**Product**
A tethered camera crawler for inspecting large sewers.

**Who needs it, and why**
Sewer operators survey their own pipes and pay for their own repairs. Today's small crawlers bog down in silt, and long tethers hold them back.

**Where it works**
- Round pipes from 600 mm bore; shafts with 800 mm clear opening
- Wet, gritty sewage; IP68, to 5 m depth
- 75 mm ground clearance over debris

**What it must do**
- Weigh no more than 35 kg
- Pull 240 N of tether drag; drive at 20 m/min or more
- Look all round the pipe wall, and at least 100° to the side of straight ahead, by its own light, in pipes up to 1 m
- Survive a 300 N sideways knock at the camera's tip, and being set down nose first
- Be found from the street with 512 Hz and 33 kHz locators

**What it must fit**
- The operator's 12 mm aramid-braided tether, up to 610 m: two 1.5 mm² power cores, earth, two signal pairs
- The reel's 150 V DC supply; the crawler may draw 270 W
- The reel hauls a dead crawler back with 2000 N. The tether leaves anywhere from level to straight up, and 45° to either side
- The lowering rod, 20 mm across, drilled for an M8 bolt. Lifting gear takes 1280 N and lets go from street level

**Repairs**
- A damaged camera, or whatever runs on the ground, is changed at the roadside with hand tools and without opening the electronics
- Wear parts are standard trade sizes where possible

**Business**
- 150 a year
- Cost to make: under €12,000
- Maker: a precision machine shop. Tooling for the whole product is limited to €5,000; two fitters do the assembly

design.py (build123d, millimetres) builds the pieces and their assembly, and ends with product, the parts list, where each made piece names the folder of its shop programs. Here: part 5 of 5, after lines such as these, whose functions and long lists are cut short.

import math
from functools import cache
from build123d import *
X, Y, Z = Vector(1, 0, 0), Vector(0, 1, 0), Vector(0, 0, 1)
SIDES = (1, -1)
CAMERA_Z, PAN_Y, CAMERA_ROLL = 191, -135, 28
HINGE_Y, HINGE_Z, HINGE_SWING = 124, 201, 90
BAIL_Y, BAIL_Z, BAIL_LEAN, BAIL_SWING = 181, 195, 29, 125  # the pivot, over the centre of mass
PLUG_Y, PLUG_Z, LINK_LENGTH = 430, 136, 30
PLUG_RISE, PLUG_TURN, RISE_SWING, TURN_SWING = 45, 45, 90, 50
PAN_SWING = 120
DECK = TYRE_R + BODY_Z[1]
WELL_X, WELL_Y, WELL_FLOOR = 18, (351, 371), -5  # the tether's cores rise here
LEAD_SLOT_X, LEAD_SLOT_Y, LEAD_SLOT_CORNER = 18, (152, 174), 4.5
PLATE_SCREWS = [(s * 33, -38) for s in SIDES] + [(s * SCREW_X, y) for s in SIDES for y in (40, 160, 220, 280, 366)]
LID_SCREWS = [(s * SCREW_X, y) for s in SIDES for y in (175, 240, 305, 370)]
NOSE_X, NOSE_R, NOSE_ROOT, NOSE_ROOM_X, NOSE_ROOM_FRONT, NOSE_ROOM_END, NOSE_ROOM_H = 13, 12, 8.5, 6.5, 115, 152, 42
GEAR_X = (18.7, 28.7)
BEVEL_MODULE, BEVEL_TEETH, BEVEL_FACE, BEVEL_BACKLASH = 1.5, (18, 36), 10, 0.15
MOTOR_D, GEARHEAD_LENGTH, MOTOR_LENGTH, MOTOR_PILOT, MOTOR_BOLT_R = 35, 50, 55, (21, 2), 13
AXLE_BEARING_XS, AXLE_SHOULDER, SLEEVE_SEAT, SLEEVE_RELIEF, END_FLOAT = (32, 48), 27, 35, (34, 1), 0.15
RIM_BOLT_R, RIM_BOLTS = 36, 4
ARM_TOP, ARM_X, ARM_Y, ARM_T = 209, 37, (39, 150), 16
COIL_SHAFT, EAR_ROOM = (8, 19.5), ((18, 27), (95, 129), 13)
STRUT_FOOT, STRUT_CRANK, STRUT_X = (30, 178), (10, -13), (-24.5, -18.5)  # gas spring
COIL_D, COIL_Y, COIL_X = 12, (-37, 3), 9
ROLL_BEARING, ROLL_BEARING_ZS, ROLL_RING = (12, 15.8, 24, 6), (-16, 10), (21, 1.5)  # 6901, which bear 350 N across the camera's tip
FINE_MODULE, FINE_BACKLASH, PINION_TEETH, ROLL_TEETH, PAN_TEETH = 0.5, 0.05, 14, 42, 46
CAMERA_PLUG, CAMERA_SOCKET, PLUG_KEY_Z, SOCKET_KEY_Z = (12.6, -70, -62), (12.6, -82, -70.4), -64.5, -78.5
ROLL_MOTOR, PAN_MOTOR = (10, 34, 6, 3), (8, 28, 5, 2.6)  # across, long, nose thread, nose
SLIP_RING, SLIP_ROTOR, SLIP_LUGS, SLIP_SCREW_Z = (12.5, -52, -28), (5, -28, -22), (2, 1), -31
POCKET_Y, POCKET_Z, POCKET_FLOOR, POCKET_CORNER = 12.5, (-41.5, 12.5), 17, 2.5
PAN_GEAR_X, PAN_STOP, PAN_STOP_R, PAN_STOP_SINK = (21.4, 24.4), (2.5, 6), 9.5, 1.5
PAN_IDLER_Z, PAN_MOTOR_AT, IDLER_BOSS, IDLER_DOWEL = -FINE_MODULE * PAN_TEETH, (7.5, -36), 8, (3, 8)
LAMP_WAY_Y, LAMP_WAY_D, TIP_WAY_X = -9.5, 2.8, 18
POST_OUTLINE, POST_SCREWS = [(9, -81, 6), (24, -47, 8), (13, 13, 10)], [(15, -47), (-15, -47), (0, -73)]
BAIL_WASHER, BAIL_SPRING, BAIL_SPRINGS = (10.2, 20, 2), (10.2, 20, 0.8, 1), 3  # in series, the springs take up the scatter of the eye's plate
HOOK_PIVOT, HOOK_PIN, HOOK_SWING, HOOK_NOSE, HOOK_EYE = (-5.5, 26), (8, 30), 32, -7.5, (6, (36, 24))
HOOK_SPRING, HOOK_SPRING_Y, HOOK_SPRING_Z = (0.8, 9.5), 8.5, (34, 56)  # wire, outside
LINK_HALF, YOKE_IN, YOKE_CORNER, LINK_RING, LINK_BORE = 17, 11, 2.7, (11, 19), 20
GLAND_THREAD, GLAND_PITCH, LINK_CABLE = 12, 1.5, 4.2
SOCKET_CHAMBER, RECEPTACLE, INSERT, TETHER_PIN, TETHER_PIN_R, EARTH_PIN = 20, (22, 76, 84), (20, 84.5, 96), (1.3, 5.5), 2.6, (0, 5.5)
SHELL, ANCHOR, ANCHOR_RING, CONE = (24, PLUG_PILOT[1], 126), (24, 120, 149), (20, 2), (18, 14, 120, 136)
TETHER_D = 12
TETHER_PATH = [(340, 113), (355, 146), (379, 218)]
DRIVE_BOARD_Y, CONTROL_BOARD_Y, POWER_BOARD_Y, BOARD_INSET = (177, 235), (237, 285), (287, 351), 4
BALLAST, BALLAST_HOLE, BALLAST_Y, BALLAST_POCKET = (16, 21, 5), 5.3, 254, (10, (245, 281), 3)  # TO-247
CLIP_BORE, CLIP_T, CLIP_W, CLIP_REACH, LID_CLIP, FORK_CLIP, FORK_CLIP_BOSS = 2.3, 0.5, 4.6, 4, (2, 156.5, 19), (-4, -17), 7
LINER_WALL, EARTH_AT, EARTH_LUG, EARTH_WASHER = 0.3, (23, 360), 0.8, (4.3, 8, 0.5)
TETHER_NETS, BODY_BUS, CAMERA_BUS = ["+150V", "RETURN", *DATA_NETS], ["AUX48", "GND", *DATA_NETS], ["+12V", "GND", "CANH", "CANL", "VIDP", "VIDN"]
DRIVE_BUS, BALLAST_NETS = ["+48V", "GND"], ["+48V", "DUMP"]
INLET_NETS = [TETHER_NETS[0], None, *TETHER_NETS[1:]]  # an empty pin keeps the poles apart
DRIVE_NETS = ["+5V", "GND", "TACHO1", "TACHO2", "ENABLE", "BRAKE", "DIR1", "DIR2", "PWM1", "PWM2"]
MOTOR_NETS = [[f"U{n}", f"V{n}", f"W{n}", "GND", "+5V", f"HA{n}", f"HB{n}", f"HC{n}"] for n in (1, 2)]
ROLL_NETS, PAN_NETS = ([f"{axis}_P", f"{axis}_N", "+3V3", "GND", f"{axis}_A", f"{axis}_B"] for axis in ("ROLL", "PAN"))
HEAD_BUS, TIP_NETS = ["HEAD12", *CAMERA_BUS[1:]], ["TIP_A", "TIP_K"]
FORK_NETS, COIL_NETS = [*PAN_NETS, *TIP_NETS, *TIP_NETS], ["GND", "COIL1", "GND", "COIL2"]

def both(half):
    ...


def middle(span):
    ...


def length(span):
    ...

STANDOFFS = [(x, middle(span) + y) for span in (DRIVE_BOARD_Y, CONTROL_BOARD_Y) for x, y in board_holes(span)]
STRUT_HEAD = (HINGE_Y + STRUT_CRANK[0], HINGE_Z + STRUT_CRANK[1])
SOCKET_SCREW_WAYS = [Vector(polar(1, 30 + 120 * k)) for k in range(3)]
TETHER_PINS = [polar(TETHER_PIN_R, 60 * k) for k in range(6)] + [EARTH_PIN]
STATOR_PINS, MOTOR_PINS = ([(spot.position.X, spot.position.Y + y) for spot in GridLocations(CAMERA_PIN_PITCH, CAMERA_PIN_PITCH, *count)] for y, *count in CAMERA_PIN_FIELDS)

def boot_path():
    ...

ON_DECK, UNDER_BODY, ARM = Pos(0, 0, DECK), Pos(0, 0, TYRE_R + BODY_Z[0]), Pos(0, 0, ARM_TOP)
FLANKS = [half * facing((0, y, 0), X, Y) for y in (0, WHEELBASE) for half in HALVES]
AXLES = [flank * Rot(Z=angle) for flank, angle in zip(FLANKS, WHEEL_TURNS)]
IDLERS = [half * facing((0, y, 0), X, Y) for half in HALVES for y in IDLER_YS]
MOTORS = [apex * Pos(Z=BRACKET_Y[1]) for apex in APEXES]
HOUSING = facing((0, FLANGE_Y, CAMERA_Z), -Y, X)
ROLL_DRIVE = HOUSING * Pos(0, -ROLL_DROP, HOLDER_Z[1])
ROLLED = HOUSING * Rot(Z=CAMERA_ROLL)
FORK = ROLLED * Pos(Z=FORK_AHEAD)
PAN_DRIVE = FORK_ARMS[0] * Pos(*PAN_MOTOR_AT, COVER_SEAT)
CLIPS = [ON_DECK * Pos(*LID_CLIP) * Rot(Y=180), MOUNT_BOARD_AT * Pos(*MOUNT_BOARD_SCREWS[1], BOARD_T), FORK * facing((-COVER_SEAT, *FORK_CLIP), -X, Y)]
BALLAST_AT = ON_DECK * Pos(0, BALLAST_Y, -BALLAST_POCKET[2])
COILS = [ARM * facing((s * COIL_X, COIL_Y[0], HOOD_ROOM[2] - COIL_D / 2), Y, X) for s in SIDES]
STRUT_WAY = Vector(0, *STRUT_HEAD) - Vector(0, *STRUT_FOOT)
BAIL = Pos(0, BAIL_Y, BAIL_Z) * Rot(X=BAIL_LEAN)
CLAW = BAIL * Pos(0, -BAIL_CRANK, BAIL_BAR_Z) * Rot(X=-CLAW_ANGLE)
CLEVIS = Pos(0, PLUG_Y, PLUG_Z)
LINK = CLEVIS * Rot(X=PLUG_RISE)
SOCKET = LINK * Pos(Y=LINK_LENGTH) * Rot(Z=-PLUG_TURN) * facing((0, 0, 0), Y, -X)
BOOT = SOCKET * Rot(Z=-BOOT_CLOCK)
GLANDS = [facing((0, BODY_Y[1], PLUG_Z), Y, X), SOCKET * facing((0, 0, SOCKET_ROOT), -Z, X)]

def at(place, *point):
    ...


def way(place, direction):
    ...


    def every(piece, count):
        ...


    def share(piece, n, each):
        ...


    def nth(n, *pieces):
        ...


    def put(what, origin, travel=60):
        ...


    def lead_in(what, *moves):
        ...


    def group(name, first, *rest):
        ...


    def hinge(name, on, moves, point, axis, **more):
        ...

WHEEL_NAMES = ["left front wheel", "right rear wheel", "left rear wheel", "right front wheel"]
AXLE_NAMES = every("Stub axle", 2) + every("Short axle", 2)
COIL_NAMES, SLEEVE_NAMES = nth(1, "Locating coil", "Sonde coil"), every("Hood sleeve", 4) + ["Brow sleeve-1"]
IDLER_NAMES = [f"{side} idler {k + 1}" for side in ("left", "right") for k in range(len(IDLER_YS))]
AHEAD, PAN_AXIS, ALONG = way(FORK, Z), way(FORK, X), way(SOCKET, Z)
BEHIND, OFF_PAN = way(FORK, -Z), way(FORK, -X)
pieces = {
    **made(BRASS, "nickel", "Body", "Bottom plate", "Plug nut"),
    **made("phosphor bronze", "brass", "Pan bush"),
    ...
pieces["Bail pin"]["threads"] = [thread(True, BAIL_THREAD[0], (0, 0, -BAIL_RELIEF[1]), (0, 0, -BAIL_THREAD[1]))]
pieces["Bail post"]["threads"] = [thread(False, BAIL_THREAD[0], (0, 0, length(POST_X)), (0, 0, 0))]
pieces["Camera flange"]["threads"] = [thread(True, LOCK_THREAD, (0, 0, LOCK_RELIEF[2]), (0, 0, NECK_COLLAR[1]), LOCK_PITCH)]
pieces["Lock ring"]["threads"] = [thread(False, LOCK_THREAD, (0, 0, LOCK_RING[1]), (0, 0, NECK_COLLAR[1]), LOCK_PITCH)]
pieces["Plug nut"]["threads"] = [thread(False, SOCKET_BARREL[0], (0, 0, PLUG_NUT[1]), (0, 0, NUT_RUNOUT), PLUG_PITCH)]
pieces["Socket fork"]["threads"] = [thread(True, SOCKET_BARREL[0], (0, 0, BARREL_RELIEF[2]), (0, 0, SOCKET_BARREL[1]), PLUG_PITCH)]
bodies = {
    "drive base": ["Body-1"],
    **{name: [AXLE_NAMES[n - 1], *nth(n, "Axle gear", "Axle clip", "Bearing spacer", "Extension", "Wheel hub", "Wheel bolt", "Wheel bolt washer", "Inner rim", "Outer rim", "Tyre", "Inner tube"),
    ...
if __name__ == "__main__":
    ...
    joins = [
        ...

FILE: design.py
        ["Rotation motor shaft-1", "Camera pinion-1", "glue"], ["Pan motor shaft-1", "Camera pinion-2", "glue"],
        ["Hinge liner-1", "Hollow trunnion-1", "glue"], ["Pan liner-1", "Pan trunnion-1", "glue"], ["Thermal pad-1", "Body-1", "glue"],
        *([*nth(n, a, b), by] for a, b, by in (("Pinion bearing", "Motor bracket", "press"), ("Drive motor shaft", "Bevel pinion", "glue")) for n in (1, 2)),  # flats drive all pinions; the bond keeps them on
        ["Imager-1", "Head board-1", "solder"], ["Converter-1", "Power board-1", "solder"],
        ["Bail eye-1", "Bail-1", "weld"], ["Bail eye-2", "Bail-1", "weld"], ["Claw lug-1", "Claw-1", "weld"], ["Lifting ring-1", "Claw lug-1", "linked"],
    ]

    UNHOOKED = {"hook": HOOK_SWING, "claw": 300}
    joints = [
        *(hinge(name, "drive base", name, at(p, 0, 0, middle(AXLE_BEARING_XS)), X) for name, p in zip(WHEEL_NAMES, FLANKS)),
        *(hinge(name, "drive base", name, at(p, 0, 0, middle(GEAR_X)), X) for name, p in zip(IDLER_NAMES, IDLERS)),
        *(hinge(name, "drive base", name, at(p, 0, 0, 0), Y) for name, p in zip(("left pinion", "right pinion"), MOTORS)),
        hinge("bail", "drive base", "bail", at(BAIL, 0, 0, 0), -X, range=[0, BAIL_SWING], after=UNHOOKED, holds_by=["Friction washer-3", "Bail eye-1"]),
        {"name": "claw", "type": "slide", "on": "bail", "moves": "claw", "at": at(CLAW, 0, 0, 0), "axis": way(BAIL, Z), "range": [0, UNHOOKED["claw"]], "after": {"hook": HOOK_SWING}, "loose": True},
        hinge("hook", "claw", "hook", at(CLAW, 0, *HOOK_PIVOT), X, range=[0, HOOK_SWING]),
        hinge("camera hinge", "drive base", "mount", (0, HINGE_Y, HINGE_Z), -X, range=[0, HINGE_SWING], after={**UNHOOKED, "bail": BAIL_SWING},
              holds_by="load"),  # the manhole's floor folds it up; weight and gas spring press it back on its level stop, and the spring's oil brakes the fall
        hinge("gas spring foot", "drive base", "gas spring tube", (middle(STRUT_X), *STRUT_FOOT), X, range=[-5, 5]),
        {"name": "gas spring", "type": "slide", "on": "gas spring tube", "moves": "gas spring rod", "at": [middle(STRUT_X), *STRUT_FOOT], "axis": list(STRUT_WAY.normalized()), "range": [-26, 4]},
        hinge("camera rotation", "mount", "fork", at(HOUSING, 0, 0, ROLL_BEARING_ZS[1]), AHEAD),
        hinge("rotation pinion", "mount", "rotation pinion", at(ROLL_DRIVE, 0, 0, 0), AHEAD),
        hinge("camera pan", "fork", "head", at(FORK, 0, 0, 0), PAN_AXIS, range=list(both(PAN_SWING))),
        hinge("pan idler", "fork", "pan idler", at(FORK, middle(PAN_GEAR_X), 0, PAN_IDLER_Z), PAN_AXIS),
        hinge("pan pinion", "fork", "pan pinion", at(PAN_DRIVE, 0, 0, 0), PAN_AXIS),
        hinge("plug rise", "drive base", "link", at(CLEVIS, 0, 0, 0), X, range=[-PLUG_RISE, RISE_SWING - PLUG_RISE], holds_by="load"),
        hinge("plug turn", "link", "socket", at(SOCKET, 0, 0, 0), way(LINK, Z), range=[PLUG_TURN - TURN_SWING, PLUG_TURN + TURN_SWING], holds_by="load"),
    ]

    couples = [
        {"follows": "rotation pinion", "drive": "camera rotation", "ratio": -ROLL_TEETH / PINION_TEETH, "between": ["Camera pinion-1", "Rotation wheel-1"]},
        {"follows": "pan idler", "drive": "camera pan", "ratio": -1, "between": ["Pan idler-1", "Pan wheel-1"]},
        {"follows": "pan pinion", "drive": "pan idler", "ratio": -PAN_TEETH / PINION_TEETH, "between": ["Camera pinion-2", "Pan idler-1"]},
    ]
    for n, side in enumerate(("left", "right"), 1):
        train = [(WHEEL_NAMES[n - 1], f"Axle gear-{n}"), *((name, f"Idler-{k}") for k, name in enumerate(IDLER_NAMES, 1) if name.startswith(side)), (WHEEL_NAMES[n + 1], f"Axle gear-{n + 2}")]
        couples.append({"follows": f"{side} pinion", "drive": train[0][0], "ratio": -BEVEL_TEETH[1] / BEVEL_TEETH[0], "between": nth(n, "Bevel pinion", "Bevel wheel")})
        couples += [{"follows": b[0], "drive": a[0], "ratio": -1, "between": [b[1], a[1]]} for a, b in zip(train, train[1:])]

    # ---- Order of assembly: gear trains, axles and motors
    order = [{"put": ["Body-1"]}]
    for n, p in enumerate(IDLERS, 1):
        order += [put(f"Idler pin-{n}", way(p, Z), 30), group(f"idler {n}", f"Idler-{n}", put(nth(n, "Idler bearing inner", "Idler bearing outer"), way(p, -Z), 15)),
                  lead_in(f"@idler {n}", way(p, -12 * Z), -60 * Z), lead_in(f"Idler clip-{n}", way(p, -6 * Z), -60 * Z)]
    for n, (name, p) in enumerate(zip(AXLE_NAMES, AXLES), 1):
        out, inward = way(p, Z), way(p, -Z)
        order += [group(f"axle {n}", f"Seal carrier-{n}", put(f"Lip seal-{n + 4}", inward, 40), put(f"Lip seal-{n}", inward, 40), put(name, out, 80),
                        put(nth(n, "Axle bearing inner", "Axle bearing outer"), inward, 70), put(f"Bearing spacer-{n}", inward), put(f"Bearing sleeve-{n}", inward),
                        put(nth(n, "Needle bearing inner", "Needle bearing outer"), inward), put(share("Drive pin", n, 4)[:2], out, 20), put(f"Carrier O-ring-{n}", inward)),
                  put(f"@axle {n}", out), put(share("Carrier screw", n, 4), out),
                  *(lead_in(gear, way(p, -17 * Z if n > 2 or gear.startswith("Bevel") else -31 * Z), -60 * Z) for gear in nth(n, "Axle gear") + nth(n, "Bevel wheel") * (n < 3)),
                  put(f"Axle clip-{n}", -Z)]
    order += [put(every("Bracket dowel", 4), -Z)]
    for n, p in enumerate(MOTORS, 1):
        order += [group(f"drive {n}", f"Motor bracket-{n}", put(f"Pinion bearing-{n}", way(p, -Z), 20), put(nth(n, "Drive motor", "Drive motor shaft"), way(p, Z), 30),
                        put(share("Motor screw", n, 4), way(p, -Z), 30), put(f"Bevel pinion-{n}", way(p, -Z), 30)),
                  lead_in(f"@drive {n}", way(p, 9 * Z), -60 * Z), put(share("Bracket screw", n, 2), -Z)]
    order += [put("Plate seal-1", -Z, 20), put("Bottom plate-1", -Z, 20), put(every("Plate screw", len(PLATE_SCREWS)), -Z, 30)]
    # rear joint and electronics
    order += [put("Cable gland-1", Y, 20), put("Clevis-1", Y, 40), put(every("Clevis screw", 4), Y, 90),
              group("link", "Cross link-1", *(put(f"Joint bush-{n}", way(LINK, axis), 15) for n, axis in enumerate((X, -X, Z, -Z), 1))), put("@link", way(LINK, Y)),
              put(nth(1, "Joint pin", "Joint stop pin"), X), put(nth(2, "Joint pin", "Joint stop pin"), -X),
              group("socket", "Socket fork-1", put("Cable gland-2", way(SOCKET, -Z), 80), put("Receptacle-1", ALONG, 40), put(["Receptacle pin-1", "Socket key-1"], way(SOCKET, Y), 20)),
              put("@socket", ALONG), put(nth(3, "Joint pin", "Joint stop pin"), way(LINK, Z), 30), put(nth(4, "Joint pin", "Joint stop pin"), way(LINK, -Z), 30),
              put("Brake resistor-1", Z, 20), put("Resistor screw-1", Z, 20),
              put(every("Standoff", len(STANDOFFS)), Z, 20), put("Thermal pad-1", Z, 20), put(["Drive board-1", "Control board-1"], Z, 20), put(every("Board screw", len(STANDOFFS)), Z, 20),
              put("Earth lock washer-1", Z, 20), put("Earth screw-1", Z, 20),
              group("power", "Converter-1", put("Power board-1", Z, 20)), put("@power", Z, 30), put(every("Converter screw", 4), Z, 30), put("Lid seal-1", Z, 30)]
    # camera
    order += [
        group("camera", "Fork-1", group("pan drive", "Pan motor plate-1", put(nth(1, "Pan motor", "Pan motor shaft"), OFF_PAN, 20), put("Camera pinion-2", PAN_AXIS, 20)),
              put("@pan drive", PAN_AXIS), put("Pan plate screw-1", PAN_AXIS, 20), put("Head shell-1", AHEAD), put(nth(1, "Pan idler pin", "Pan stop pin"), PAN_AXIS, 20),
              *(put(copy, side, 25) for n, (pin, side) in enumerate((("Pan hub-1", PAN_AXIS), ("Pan trunnion-1", OFF_PAN)), 1) for copy in (*nth(n, "Pan O-ring", "Pan bush"), pin)),
              *(put(copy, PAN_AXIS, 20) for copy in ("Pan wheel-1", *every("Pan disc spring", 2), *nth(1, "Clutch washer", "Clutch screw", "Pan idler"))), put("Fill valve-3", way(FORK, Y), 20),
              put(["Pan liner-1", "Wire clip-3"], OFF_PAN, 25), put("Fork clip screw-1", OFF_PAN, 25), put(every("Tip board", 2), AHEAD, 20), put("Rotation O-ring-1", BEHIND),
              group("housing", "Camera housing-1", put(nth(1, "Rotation bearing inner", "Rotation bearing outer"), BEHIND, 40), put("Spindle spacer-1", AHEAD, 40),
                    put(nth(2, "Rotation bearing inner", "Rotation bearing outer"), AHEAD, 40), put("Lock ring-1", AHEAD, 30)),
              put("@housing", BEHIND), *(put(copy, BEHIND) for copy in nth(1, "Rotation wheel", "Rotation disc spring", "Spindle nut")),
              group("rotation drive", "Motor holder-1", put(nth(1, "Rotation motor", "Rotation motor shaft"), BEHIND), put("Camera pinion-1", AHEAD, 20),
                    put(nth(1, "Slip ring", "Slip ring rotor"), BEHIND), put("Slip ring set screw-1", Z, 20), put("Camera plug-1", BEHIND, 20),
                    group("cap", "Camera cap-1", put("Cap seal-1", AHEAD, 20), put("Camera O-ring-1", BEHIND, 20)),
                    put("@cap", BEHIND, 50), put(every("Holder screw", 2), AHEAD, 20), put("Camera plug pin-1", Z, 20)),
              put("@rotation drive", BEHIND), *(put(f"Camera cap screw-{n}", s * X, 20) for n, s in enumerate(SIDES, 1)), put("Head gasket-1", AHEAD, 20),
              group("face", "Head face-1", put(every("Lamp window", 2), AHEAD, 20), put("Window O-ring-1", AHEAD, 10), put("Lens window-1", AHEAD, 10), put("Lens bezel-1", AHEAD, 10),
                    put(every("Bezel screw", 4), AHEAD, 10), group("imager", "Head board-1", put("Imager-1", AHEAD, 10)), put("@imager", BEHIND, 20), put(every("Head board screw", 2), BEHIND, 10)),
              put("@face", AHEAD, 30), put(every("Head screw", 4), AHEAD, 30), *(put(every(*what), AHEAD, 20) for what in (("Tip window", 2), ("Tip sleeve", 4), ("Tip screw", 4))),
              *(put(what, side, 30) for n, side in enumerate((PAN_AXIS, OFF_PAN), 1) for what in (f"Fork gasket-{n}", f"Fork cover-{n}", share("Fork screw", n, 4))))]
    # camera mount
    order += [put(every("Base dowel", 2), Z, 20), put("Mount base-1", Z, 30), put(every("Base screw", 4), Z, 40),
              group("arm", "Mount arm-1", put("Camera socket-1", -Y, 70), put("Camera socket pin-1", Z, 20), put(every("Flange dowel", 2), -Y, 20), put("Camera flange-1", -Y, 20),
                    put(every("Flange screw", 2), -Y), put(every("Keel screw", 2), Y), put(nth(1, "Gas spring tube", "Gas spring rod"), -Z, 40), put("Crank pin-1", X, 80)),
              group("hinge", "Lid-1", put("Fill valve-1", Z, 20), put("@arm", Z),
                    group("trunnion", "Hollow trunnion-1", put(["Trunnion O-ring-1", "Hinge liner-1"], -X, 15)), put("@trunnion", X, 40), put("Plain trunnion-1", -X, 40),
                    put("Wire clip-1", -Z), put("Lid clip screw-1", -Z)),
              put("@hinge", Z), put(every("Lid screw", len(LID_SCREWS)), Z, 70), put(every("Tie screw", 2), -Z, 80), put("Gas spring pin-1", -X),
              put("Mount board-1", Z, 30), put(["Mount board screw-1", "Wire clip-2"], Z, 30), put("Clip screw-1", Z, 30), put(["Hood seal-1", "Tail seal-1"], Z, 20),
              group("hood", "Hood-1", put(COIL_NAMES + SLEEVE_NAMES, -Z, 40), put("Hood plate-1", X, 10), put("Hood plate-2", -X, 10)), put("@hood", Z, 50),
              group("tail", "Tail-1", put("Fill valve-2", X, 20)), put("@tail", (Y + 2 * Z).normalized(), 50), put([*every("Cover screw", 6), *every("Tail screw", 2), "Brow screw-1"], Z, 50),
              put("@camera", -Y, 90)]
    for n, s in enumerate(SIDES, 1):
        order += [put(what, s * X) for what in (f"Rail doubler-{n}", f"Side rail-{n}", f"Rail strip-{n}", [f"Rail nose screw-{n}", *share("Rail screw", n, 2)])]
        order += [group(f"post {n}", f"Bail post-{n}", put(f"Bail stop pin-{n}", s * X, 20))]
    # bail, wheels and tether
    order += [group("bail", "Bail-1", put(every("Bail eye", 2), way(BAIL, Y), 20),
                    *(step for n, s in enumerate(SIDES, 1) for step in (
                        group(f"pivot {n}", f"Bail pin-{n}", *(put(copy, -s * X, 30) for copy in reversed(share("Bail disc spring", n, BAIL_SPRINGS))), put(f"Friction washer-{n + 2}", -s * X, 30)),
                        put(f"@pivot {n}", s * X, 30), put(f"Friction washer-{n}", -s * X, 20), put(f"@post {n}", -s * X, 20)))),
              put("@bail", Z, 150), *(put(share("Post screw", n, len(POST_SCREWS)), s * X, 30) for n, s in enumerate(SIDES, 1)),
              group("lug", "Claw lug-1", put("Lifting ring-1", way(CLAW, Y), 20)),
              group("claw", "Claw-1", put("@lug", way(CLAW, -Y), 20), put("Claw pin-1", way(CLAW, -Y), 20), put("Rod bolt-1", -X), put("Hook spring-1", way(CLAW, -Z), 90)),
              put("@claw", way(BAIL, Z)), {**put("Claw hook-1", way(CLAW, Y)), "turn": {"at": at(CLAW, 0, *HOOK_PIVOT), "axis": list(X), "angle": HOOK_SWING - 2}}, put("Hook pin-1", -X)]
    for n, p in enumerate(AXLES, 1):
        out = way(p, Z)
        order += [group(f"extension {n}", f"Extension-{n}", put(share("Drive pin", n, 4)[2:], out, 20), put(f"Pilot O-ring-{2 * n - 1}", way(p, -Z), 40)), put(f"@extension {n}", out),
                  group(f"outer rim {n}", f"Outer rim-{n}", put(share("Rim tie nut", n, RIM_BOLTS), out, 30)),
                  group(f"wheel {n}", f"Inner rim-{n}", put(f"Tyre-{n}", out), put(f"Inner tube-{n}", out, 90), put(f"@outer rim {n}", out), put(share("Rim tie screw", n, RIM_BOLTS), way(p, -Z)),
                        put(f"Wheel hub-{n}", way(p, -Z)), put(share("Rim screw", n, RIM_BOLTS), out), put(f"Pilot O-ring-{2 * n}", way(p, -Z), 40)),
                  put(f"@wheel {n}", out, 130), put(f"Wheel bolt washer-{n}", out, 90), put(f"Wheel bolt-{n}", out, 150)]
    # Bend protector, tube, collar, nut and sleeve are threaded on the tether first, and are slid forward once the cores are soldered
    order += [group("plug", "Cable anchor-1", put("Anchor O-ring-1", ALONG, 20), *(put(f"{piece}-1", way(SOCKET, -Z), 30) for piece in ("Tether braid", "Anchor cone", "Plug shell", "Plug insert")),
                    put("Tether O-ring-1", ALONG, 20), put("Plug sleeve-1", ALONG, 80), put("Insert screw-1", way(SOCKET, -Y), 20), put("Sleeve O-ring-1", way(SOCKET, -Z), 30),
                    *(put(copy, ALONG, 70) for copy in nth(1, "Plug nut", "Tube collar", "Socket tube")),
                    *(put(f"Tube screw-{n}", way(BOOT, out), 20) for n, out in enumerate(SOCKET_SCREW_WAYS, 1)), put("Bend protector-1", ALONG, 90)),
              put("@plug", ALONG, 40)]

    # 150 V DC, 2.3 A: from the reel's isolated supply by Tether and Link to the power board; 118 V arrive on 610 m. The stop button on the reel cuts it, and with it every drive.
    # The supply gives 10 A into a short at the tether's end, which clears the board's quick 3.15 A fuse; it latches off after 1 s above 3 A, or when the tractor's CAN falls silent.
    # A thermal fuse in the inlet, bonded between the suppressors and the capacitors, opens on a fault that smoulders under 3 A.
    # Earth: from the reel by Tether and Link to the socket and to the Earth screw on the body.
    # 48 V, 5.1 A of the converter's 6.2: by Drive supply to the drive board, and through a 1 A fuse by Control supply to the control board.
    # Above 53.5 V the power board's chopper leads what the motors feed back by Ballast into the brake resistor.
    # 12 V, 1.5 A, fused at 2 A: from the control board by Hinge to the mount board. There one 1 A fuse feeds the head through the slip ring, and another the tip lamps' driver.
    # 5 V, 0.1 A: from the control board by Command to the Hall sensors.
    # 3.3 V, 0.3 A: made on the control, mount and head boards.
    # Wheel motors and their Hall sensors: U1 and U2 of the drive board, by Left motor and Right motor. They coast when power or commands cease, and brake on command only, at a crawl.
    # Pan motor and encoder: U2 of the mount board, by Camera socket, Slip ring and Fork. Rotation motor and encoder: U3, by Camera socket and Rotation motor. A choke lies in series with each.
    # Lamps, 11 W: four of three power LEDs, 0.33 A each. Head lamps: U4 of the head board. Tip lamps: U5 of the mount board, by Camera socket, Slip ring and Fork. Coils: U7, by Coils.
    # Imager, head lamps, course sensor and the camera's pressure sensor are on the head board; the tractor's roll and pressure sensors on the control board.
    # CAN runs through to the reel, video by the control board's line driver.
    COLOURS = ["red", "black", "orange", "violet", "white", "grey", "yellow", "blue", "brown", "pink"]
    TETHER_AMPS = 2.3  # at full pull and speed on 610 m
    HINGE_AMPS, HEAD_AMPS, LAMP_AMPS = 1.5, 0.65, 0.33  # at full light

    def socket(board, ref, n=1, **more):
        return {"board": f"{board} board-{n}", "ref": ref, **more}

    def leads(copy, place, point, out, row=X, by="lead", **more):
        return {"on": copy, "by": by, "at": at(place, *point), "out": way(place, out), "row": way(place, row), **more}

    def dab(copy, place, point, along):
        return {"by": "glue", "on": copy, "at": at(place, *point), "along": way(place, along)}

    def wires(nets, start, end, size, amps, loaded=2, thin=None, first=(1, 1)):
        """The first wires carry the current; the others are signals."""
        return [[net, f"{start}.{k + first[0]}", f"{end}.{k + first[1]}", f"{size if k < loaded else thin or size} PTFE {COLOURS[k]}", amps if k < loaded else 0.02] for k, net in enumerate(nets)]

    def camera_wires(start, bus, fork, first):
        """What passes the slip ring: the head's bus, the pan motor and both tip lamps. first is the pan motor's first pin at the fork's end."""
        fork_wires = wires(FORK_NETS, start, fork, "AWG30", 0.1, first=(len(HEAD_BUS) + 1, first))
        return wires(HEAD_BUS, start, bus, "AWG30", HEAD_AMPS) + [[net, *rest, LAMP_AMPS if net in TIP_NETS else amps] for net, *rest, amps in fork_wires]

    def cores(start, end, kind, d, power=""):
        """Two poles, two twisted pairs and the earth."""
        live = [[net, str(k), str(k), COLOURS[k - 1] + power * (k < 3), TETHER_AMPS if k < 3 else 0.02] for k, net in enumerate(TETHER_NETS, 1)]
        return [{"kind": kind, "d": d, "from": start, "to": end, "cores": [*live, ["PE", "7", "7", "green-yellow" + power]]}]

    def inline(out, mate, **more):
        """One half of the plug pair that lies under the fork's cover."""
        return {"by": "PicoBlade 6", "body": "fork", "at": at(FORK, -22.5, 7.7, -22), "out": out, "row": way(FORK, Y), "mates": mate, **more}

    def cups(copy, place, z, spots):
        """A field of solder cups on the back of an insert."""
        centre = [sum(axis) / len(spots) for axis in zip(*spots)]
        return leads(copy, place, (*centre, z), Z, by="solder", pins={str(k): at(place, *spot, z) for k, spot in enumerate(spots, 1)})

    def twisted(*via):
        return {"via": list(via), "cover": "twisted"}

    def jumper(name, after, a, b, run, wiring, **cover):
        return {"name": name, "after": after, "ends": {"a": a, "b": b}, "runs": [{"via": ["a", *run, "b"], **cover}], "wires": wiring}

    CROSSING = PAN_MOTOR_AT[1]
    bend, tether = BOOT * boot_path(), [at(BOOT, 0, up, along) for along, up in TETHER_PATH]
    grips = {name: {"by": "Bend protector-1", "at": list(bend @ share), "along": list(bend % share), "after": "Bend protector-1"} for name, share in (("neck", 0.05), ("bend", 0.5), ("mouth", 0.95))}
    RISING = list((Vector(tether[-1]) - Vector(tether[-2])).normalized())
    harnesses = [
        {"name": "Tether", "after": "Plug insert-1",
         "ends": {"plug": cups("Plug insert-1", SOCKET, INSERT[2], TETHER_PINS[:-1]),
                  "earth": leads("Plug insert-1", SOCKET, (*EARTH_PIN, INSERT[2]), Z, by="solder"),
                  "jacket": {"by": "strip", "body": "socket", "at": at(SOCKET, 0, 0, CONE[2] - 2), "along": ALONG},
                  "reel": {"by": "open", "body": "socket", "at": tether[-1], "out": list(-Vector(RISING))}},
         "holds": {"anchor": {"by": "Anchor cone-1", "at": at(SOCKET, 0, 0, middle(CONE[2:])), "along": ALONG}, **grips, "wrap": {"at": tether[-2], "along": RISING}},
         "runs": [["plug", 22, "jacket", 10, "anchor", 43, "neck", round(0.45 * bend.length), "bend", round(0.45 * bend.length), "mouth", 90, tether[0], "wrap"],
                  ["earth", 28, "jacket"], {"via": ["wrap", 76, "reel"], "cover": "grey tape"}],
         "cables": cores("jacket", "reel", "yellow aramid-reinforced camera cable 7x0.25 with two screened twisted pairs", TETHER_D, " 1.5 mm2"),
         "wires": [*wires(TETHER_NETS, "plug", "jacket", "1.5 mm2", TETHER_AMPS, thin="0.25 mm2"), ["PE", "earth.1", "jacket.7", "1.5 mm2 PTFE green-yellow"]]},
        {"name": "Link", "after": "Converter screw-1",
         "ends": {"socket": leads("Receptacle-1", SOCKET, (0, 0, RECEPTACLE[1]), -Z, by="mould"), "well": {"by": "strip", "at": [0, WELL_Y[1] - 3, PLUG_Z], "along": list(-Y)},
                  "board": socket("Power", "J1", fitted_in_place=True), "earth": leads("Earth lock washer-1", ON_DECK, (*EARTH_AT, EARTH_WASHER[2]), -X, Z, by="ring M4")},
         "holds": {name: {"by": f"Cable gland-{n}", "at": at(p, 0, 0, 10), "along": way(p, Z)} for n, (name, p) in enumerate(zip(("front", "rear"), GLANDS), 1)},
         "runs": [["socket", 42, "rear", 110, at(LINK, 0, middle(LINK_RING), 0), "front", 20, "well", 95, [0, middle(WELL_Y), DECK], [0, WELL_Y[0], DECK + 36], "board"],
                  ["well", 100, [-12, middle(WELL_Y), PLUG_Z], [-15, middle(WELL_Y), DECK + 16], [-3, middle(WELL_Y) + 4, DECK + 12], "earth"]],
         "cables": cores("socket", "well", "7x0.25 PUR robot cable with two twisted pairs", LINK_CABLE),
         "wires": [[net, start, f"board.{INLET_NETS.index(net) + 1}", *rest] for net, start, _, *rest in wires(TETHER_NETS, "well", "board", "0.25 mm2", TETHER_AMPS)]
         + [["PE", "well.7", "earth.1", "0.25 mm2 PTFE green-yellow"]]},
        jumper("Drive supply", "Converter screw-1", socket("Power", "J2"), socket("Drive", "J1"), [95, [10, 270, DECK + 38]], wires(DRIVE_BUS, "a", "b", "AWG20", 4.7), cover="twisted"),
        jumper("Ballast", "Resistor screw-1", leads("Brake resistor-1", BALLAST_AT, (0, BALLAST[1] - BALLAST_HOLE, BALLAST[2] / 2), Y), socket("Power", "J4", after="Converter screw-1"),
               [65, [0, 284, DECK + 2], [0, 285, DECK + 16], [-10, 290, DECK + 27]], wires(BALLAST_NETS, "a", "b", "AWG24", 1.6)),
        jumper("Control supply", "Converter screw-1", socket("Power", "J3"), socket("Control", "J1"), [50, [-9, 292, DECK + 36]], wires(BODY_BUS, "a", "b", "AWG24", 0.45, thin="AWG28"), cover="twisted"),
        jumper("Command", "Converter screw-1", socket("Control", "J2"), socket("Drive", "J2"), [40, [-8, 236, DECK + 30]], wires(DRIVE_NETS, "a", "b", "AWG28", 0.1)),
        *(jumper(name, "Converter screw-1", leads(f"Drive motor-{n}", p, (-8, 8, GEARHEAD_LENGTH + MOTOR_LENGTH), Z), socket("Drive", f"J{n + 2}", keyed="each lead reaches only the socket on its side"),
                 [95, [s * 10, middle(LEAD_SLOT_Y) + 2, DECK - 5], [s * 12, DRIVE_BOARD_Y[0], DECK + 32]], wires(nets, "a", "b", "AWG22", 2, loaded=3, thin="AWG26"))
          for n, (name, p, s, nets) in enumerate(zip(("Left motor", "Right motor"), MOTORS, SIDES, MOTOR_NETS), 1)),

        {"name": "Hinge", "after": "Lid clip screw-1",  # it stays with lid and arm, and is unplugged from the control board as the lid comes off
         "ends": {"body": socket("Control", "J3"), "mount": socket("Mount", "J1", fitted_in_place=True, after="Clip screw-1")},
         "holds": {name: {"by": f"Wire clip-{n}", "at": at(p, CLIP_REACH, 0, CLIP_BORE / 2 + CLIP_T), "along": list(Y), "after": screw}
                   for n, (name, screw, p) in enumerate(zip(("nose", "ear"), ("Lid clip screw-1", "Clip screw-1"), CLIPS), 1)},
         "runs": [twisted("body", 150, [3, 215, DECK + 36], [-2, 180, DECK + 27], "nose", 90, [-3, 138, HINGE_Z - 12], [-1, HINGE_Y + 1, HINGE_Z - 1],
                          [NOSE_X, HINGE_Y, HINGE_Z], [23, HINGE_Y - 3, HINGE_Z], "ear", 36, [21, 86, ARM_TOP + 3], "mount")],
         "wires": wires(CAMERA_BUS, "body", "mount", "AWG26", HINGE_AMPS, thin="AWG28")},
        {"name": "Camera socket", "after": "Clip screw-1",
         "ends": {"dock": leads("Camera socket-1", HOUSING, (0, 0, CAMERA_SOCKET[1]), -Z), **{end: socket("Mount", f"J{n}", fitted_in_place=True) for n, end in enumerate(("head", "fork", "roll"), 2)}},
         "holds": {"channel": dab("Mount arm-1", ARM, (-5.3, 51, -13), Z)},
         "runs": [twisted("dock", 41, [0, 35, CAMERA_Z - 1], "channel", 44, [4, 62, ARM_TOP + 8], "head"), twisted("channel", 41, [-6, 62, ARM_TOP + 8], "fork"),
                  twisted("channel", 60, [6, 68, ARM_TOP + 14], "roll")],
         "wires": camera_wires("dock", "head", "fork", 1) + wires(ROLL_NETS, "dock", "roll", "AWG30", 0.1, first=(17, 1))},
        {"name": "Slip ring", "after": "Camera plug-1",  # it is soldered to the plug in the open, and the cap is then slid over both
         "ends": {"stator": leads("Slip ring-1", HOUSING, (0, 0, SLIP_RING[1]), -Z), "plug": cups("Camera plug-1", HOUSING, CAMERA_PLUG[2], STATOR_PINS)},
         "runs": [["stator", 12, "plug"]],
         "wires": camera_wires("stator", "plug", "plug", 7)},
        jumper("Rotation motor", "Camera plug-1", leads("Rotation motor-1", ROLL_DRIVE, (0, ROLL_MOTOR[0] / 2, 3 - ROLL_MOTOR[1] - ROLL_MOTOR[3]), Y),
               cups("Camera plug-1", HOUSING, CAMERA_PLUG[2], MOTOR_PINS), [12], wires(ROLL_NETS, "a", "b", "AWG32", 0.1)),
        {"name": "Coils", "after": "@hood",
         "ends": {"board": socket("Mount", "J5", fitted_in_place=True), **{f"coil{n}": leads(name, p, (0, 0, length(COIL_Y)), Z) for n, (name, p) in enumerate(zip(COIL_NAMES, COILS), 1)}},
         "holds": {"meet": {"at": [0, COIL_SHAFT[1] - 1, ARM_TOP + 4], "along": list(-Z)}},
         "runs": [*([f"coil{n}", 30, [s * 4, 15, ARM_TOP + 14], "meet"] for n, s in enumerate(SIDES, 1)),
                  ["meet", 112, [2, 30, CAMERA_Z + 3], [3, 46, CAMERA_Z + 4], [-4, 66, ARM_TOP + 15], "board"]],
         "wires": [wire for n in (1, 2) for wire in wires(COIL_NETS[2 * n - 2:2 * n], f"coil{n}", "board", "AWG28", 0.1, first=(1, 2 * n - 1))]},
        jumper("Pan motor", "Pan plate screw-1", leads("Pan motor-1", PAN_DRIVE, (0, 0, -PAN_MOTOR[1] - PAN_MOTOR[3]), -Z), inline(BEHIND, "Fork.pan", fitted_in_place=True),
               [20, at(FORK, -20, PAN_MOTOR_AT[0], CROSSING + 1)], wires(PAN_NETS, "a", "b", "AWG32", 0.1)),
        {"name": "Fork", "after": "Camera cap screw-2",
         "ends": {"rotor": leads("Slip ring rotor-1", ROLLED, (0, 0, SLIP_ROTOR[2]), Z), "head": socket("Head", "J1", fitted_in_place=True),
                  "pan": inline(AHEAD, "Pan motor.b", fitted_in_place=True),
                  **{f"tip{n}": socket("Tip", "J1", n, out=BEHIND) for n in (1, 2)}},
         "holds": {"root": dab("Fork-1", FORK, (-POCKET_FLOOR + 3, 0, CROSSING - 1), X), "arm": {"by": "Wire clip-3", "at": at(CLIPS[2], CLIP_REACH, 0, CLIP_BORE / 2 + CLIP_T), "along": AHEAD},
                   "gears": dab("Fork-1", FORK, (POCKET_FLOOR + 0.8, LAMP_WAY_Y - 0.5, -12), Z)},
         "runs": [["rotor", 70, at(FORK, 0, 0, CROSSING - 6), "root", 24, at(FORK, -22, 0, CROSSING + 5), "arm", 65, at(FORK, -24, 0, -5), at(FORK, -18, 0, 0), at(FORK, -5, 0, 0), at(FORK, 0, -9, -6), "head"],
                  ["root", 45, at(FORK, -18.5, 5, CROSSING + 8), at(FORK, -18.5, 7, -12), "pan"],
                  ["root", 80, at(FORK, -22, -5, CROSSING), at(FORK, 0, LAMP_WAY_Y, CROSSING), at(FORK, TIP_WAY_X, LAMP_WAY_Y, CROSSING + 4), "gears", 30, at(FORK, TIP_WAY_X, LAMP_WAY_Y, 8), "tip1"],
                  ["root", 65, at(FORK, -23, 4, CROSSING + 7), at(FORK, -TIP_WAY_X, -LAMP_WAY_Y, 0), "tip2"]],
         "wires": wires(HEAD_BUS, "rotor", "head", "AWG30", HEAD_AMPS) + wires(PAN_NETS, "rotor", "pan", "AWG32", 0.1, first=(7, 1))
         + [wire for n in (1, 2) for wire in wires(TIP_NETS, "rotor", f"tip{n}", "AWG30", LAMP_AMPS, first=(11 + 2 * n, 1))]},
    ]

    product = {
        "name": "Sewer inspection crawler",
        "yearly": 150,
        "pieces": pieces,
        "bodies": bodies,
        "joins": joins,
        "joints": joints,
        "couples": couples,
        "loops": [{"between": ["gas spring rod", "mount"], "at": [middle(STRUT_X), *STRUT_HEAD], "axis": list(X)}],
        "stops": [{"joint": "camera hinge", "at": 0, "between": ["Mount arm-1", "Mount base-1"]},  # just past upright the tail meets the lid
                  *({"joint": "camera pan", "at": angle, "between": ["Head shell-1", "Pan stop pin-1"]} for angle in both(PAN_SWING)),
                  *({"joint": "bail", "at": angle, "between": ["Bail eye-1", "Bail stop pin-1"]} for angle in (0, BAIL_SWING)),
                  {"joint": "claw", "at": 0, "between": ["Claw-1", "Bail-1"]},
                  *({"joint": "hook", "at": angle, "between": ["Claw hook-1", "Claw-1"]} for angle in (0, HOOK_SWING)),
                  *({"joint": "plug rise", "at": angle - PLUG_RISE, "between": ["Cross link-1", "Joint stop pin-1"]} for angle in (0, RISE_SWING)),
                  *({"joint": "plug turn", "at": angle + PLUG_TURN, "between": ["Joint stop pin-3", "Cross link-1"]} for angle in both(TURN_SWING))],
        "springs": [{"copy": "Hook spring-1", "from": ["hook", at(CLAW, 0, HOOK_SPRING_Y, HOOK_SPRING_Z[0])], "to": ["claw", at(CLAW, 0, HOOK_SPRING_Y, HOOK_SPRING_Z[1])]}],
        "rolls": {"along": list(-Y), "wheels": [[name, f"Tyre-{n}"] for n, name in enumerate(WHEEL_NAMES, 1)]},
        # 318:1 gives 25 m/min and 270 N of pull, and the drivers' 2.3 A limit the peak; the camera's axes are geared 768:1 and 841:1
        "drives": [*({"joint": WHEEL_NAMES[n - 1], "by": nth(n, "Drive motor", "Drive motor shaft"), "rated": 17.5, "peak": 22, "speed": 186} for n in (1, 2)),
                   {"joint": "camera rotation", "by": nth(1, "Rotation motor", "Rotation motor shaft"), "rated": 0.4, "peak": 0.55, "speed": 30},
                   {"joint": "camera pan", "by": nth(1, "Pan motor", "Pan motor shaft"), "rated": 0.16, "peak": 0.25, "speed": 30}],
        "tools": [{"on": "Camera housing-1", "at": at(FORK, 0, 0, 0), "payload_kg": 0.5}],
        "order": order,
        "harnesses": harnesses,
        "show": [{"light": True, "seconds": 0.3}, *({"move": {joint: value}, "seconds": 0.5} for joint, value in UNHOOKED.items()),
                 *({"move": {joint: value}, "seconds": 0.6} for joint, value in (("bail", BAIL_SWING), ("camera hinge", 45), ("camera hinge", 0), ("bail", 0))),
                 {"move": {"roll": 500, "plug rise": -35, "plug turn": PLUG_TURN}, "seconds": 1.5},
                 {"move": {"camera pan": 90}, "seconds": 0.8}, {"move": {"camera rotation": 360}, "seconds": 2, "steady": True}, {"move": {"camera pan": 0, "roll": 0}, "seconds": 1.5}],
        "spec": {"grams": 34500,
                 "volts": 150, "watts": 270, "ip": 68,
                 "loads": [{"on": "Plug sleeve-1", "newtons": 2000, "way": ALONG},  # the reel drags a stuck tractor back
                           {"on": "Claw lug-1", "newtons": 1280, "way": way(BAIL, Z)},  # nearly four times the weight
                           {"in": "Body-1", "bar": 1}]},
    }
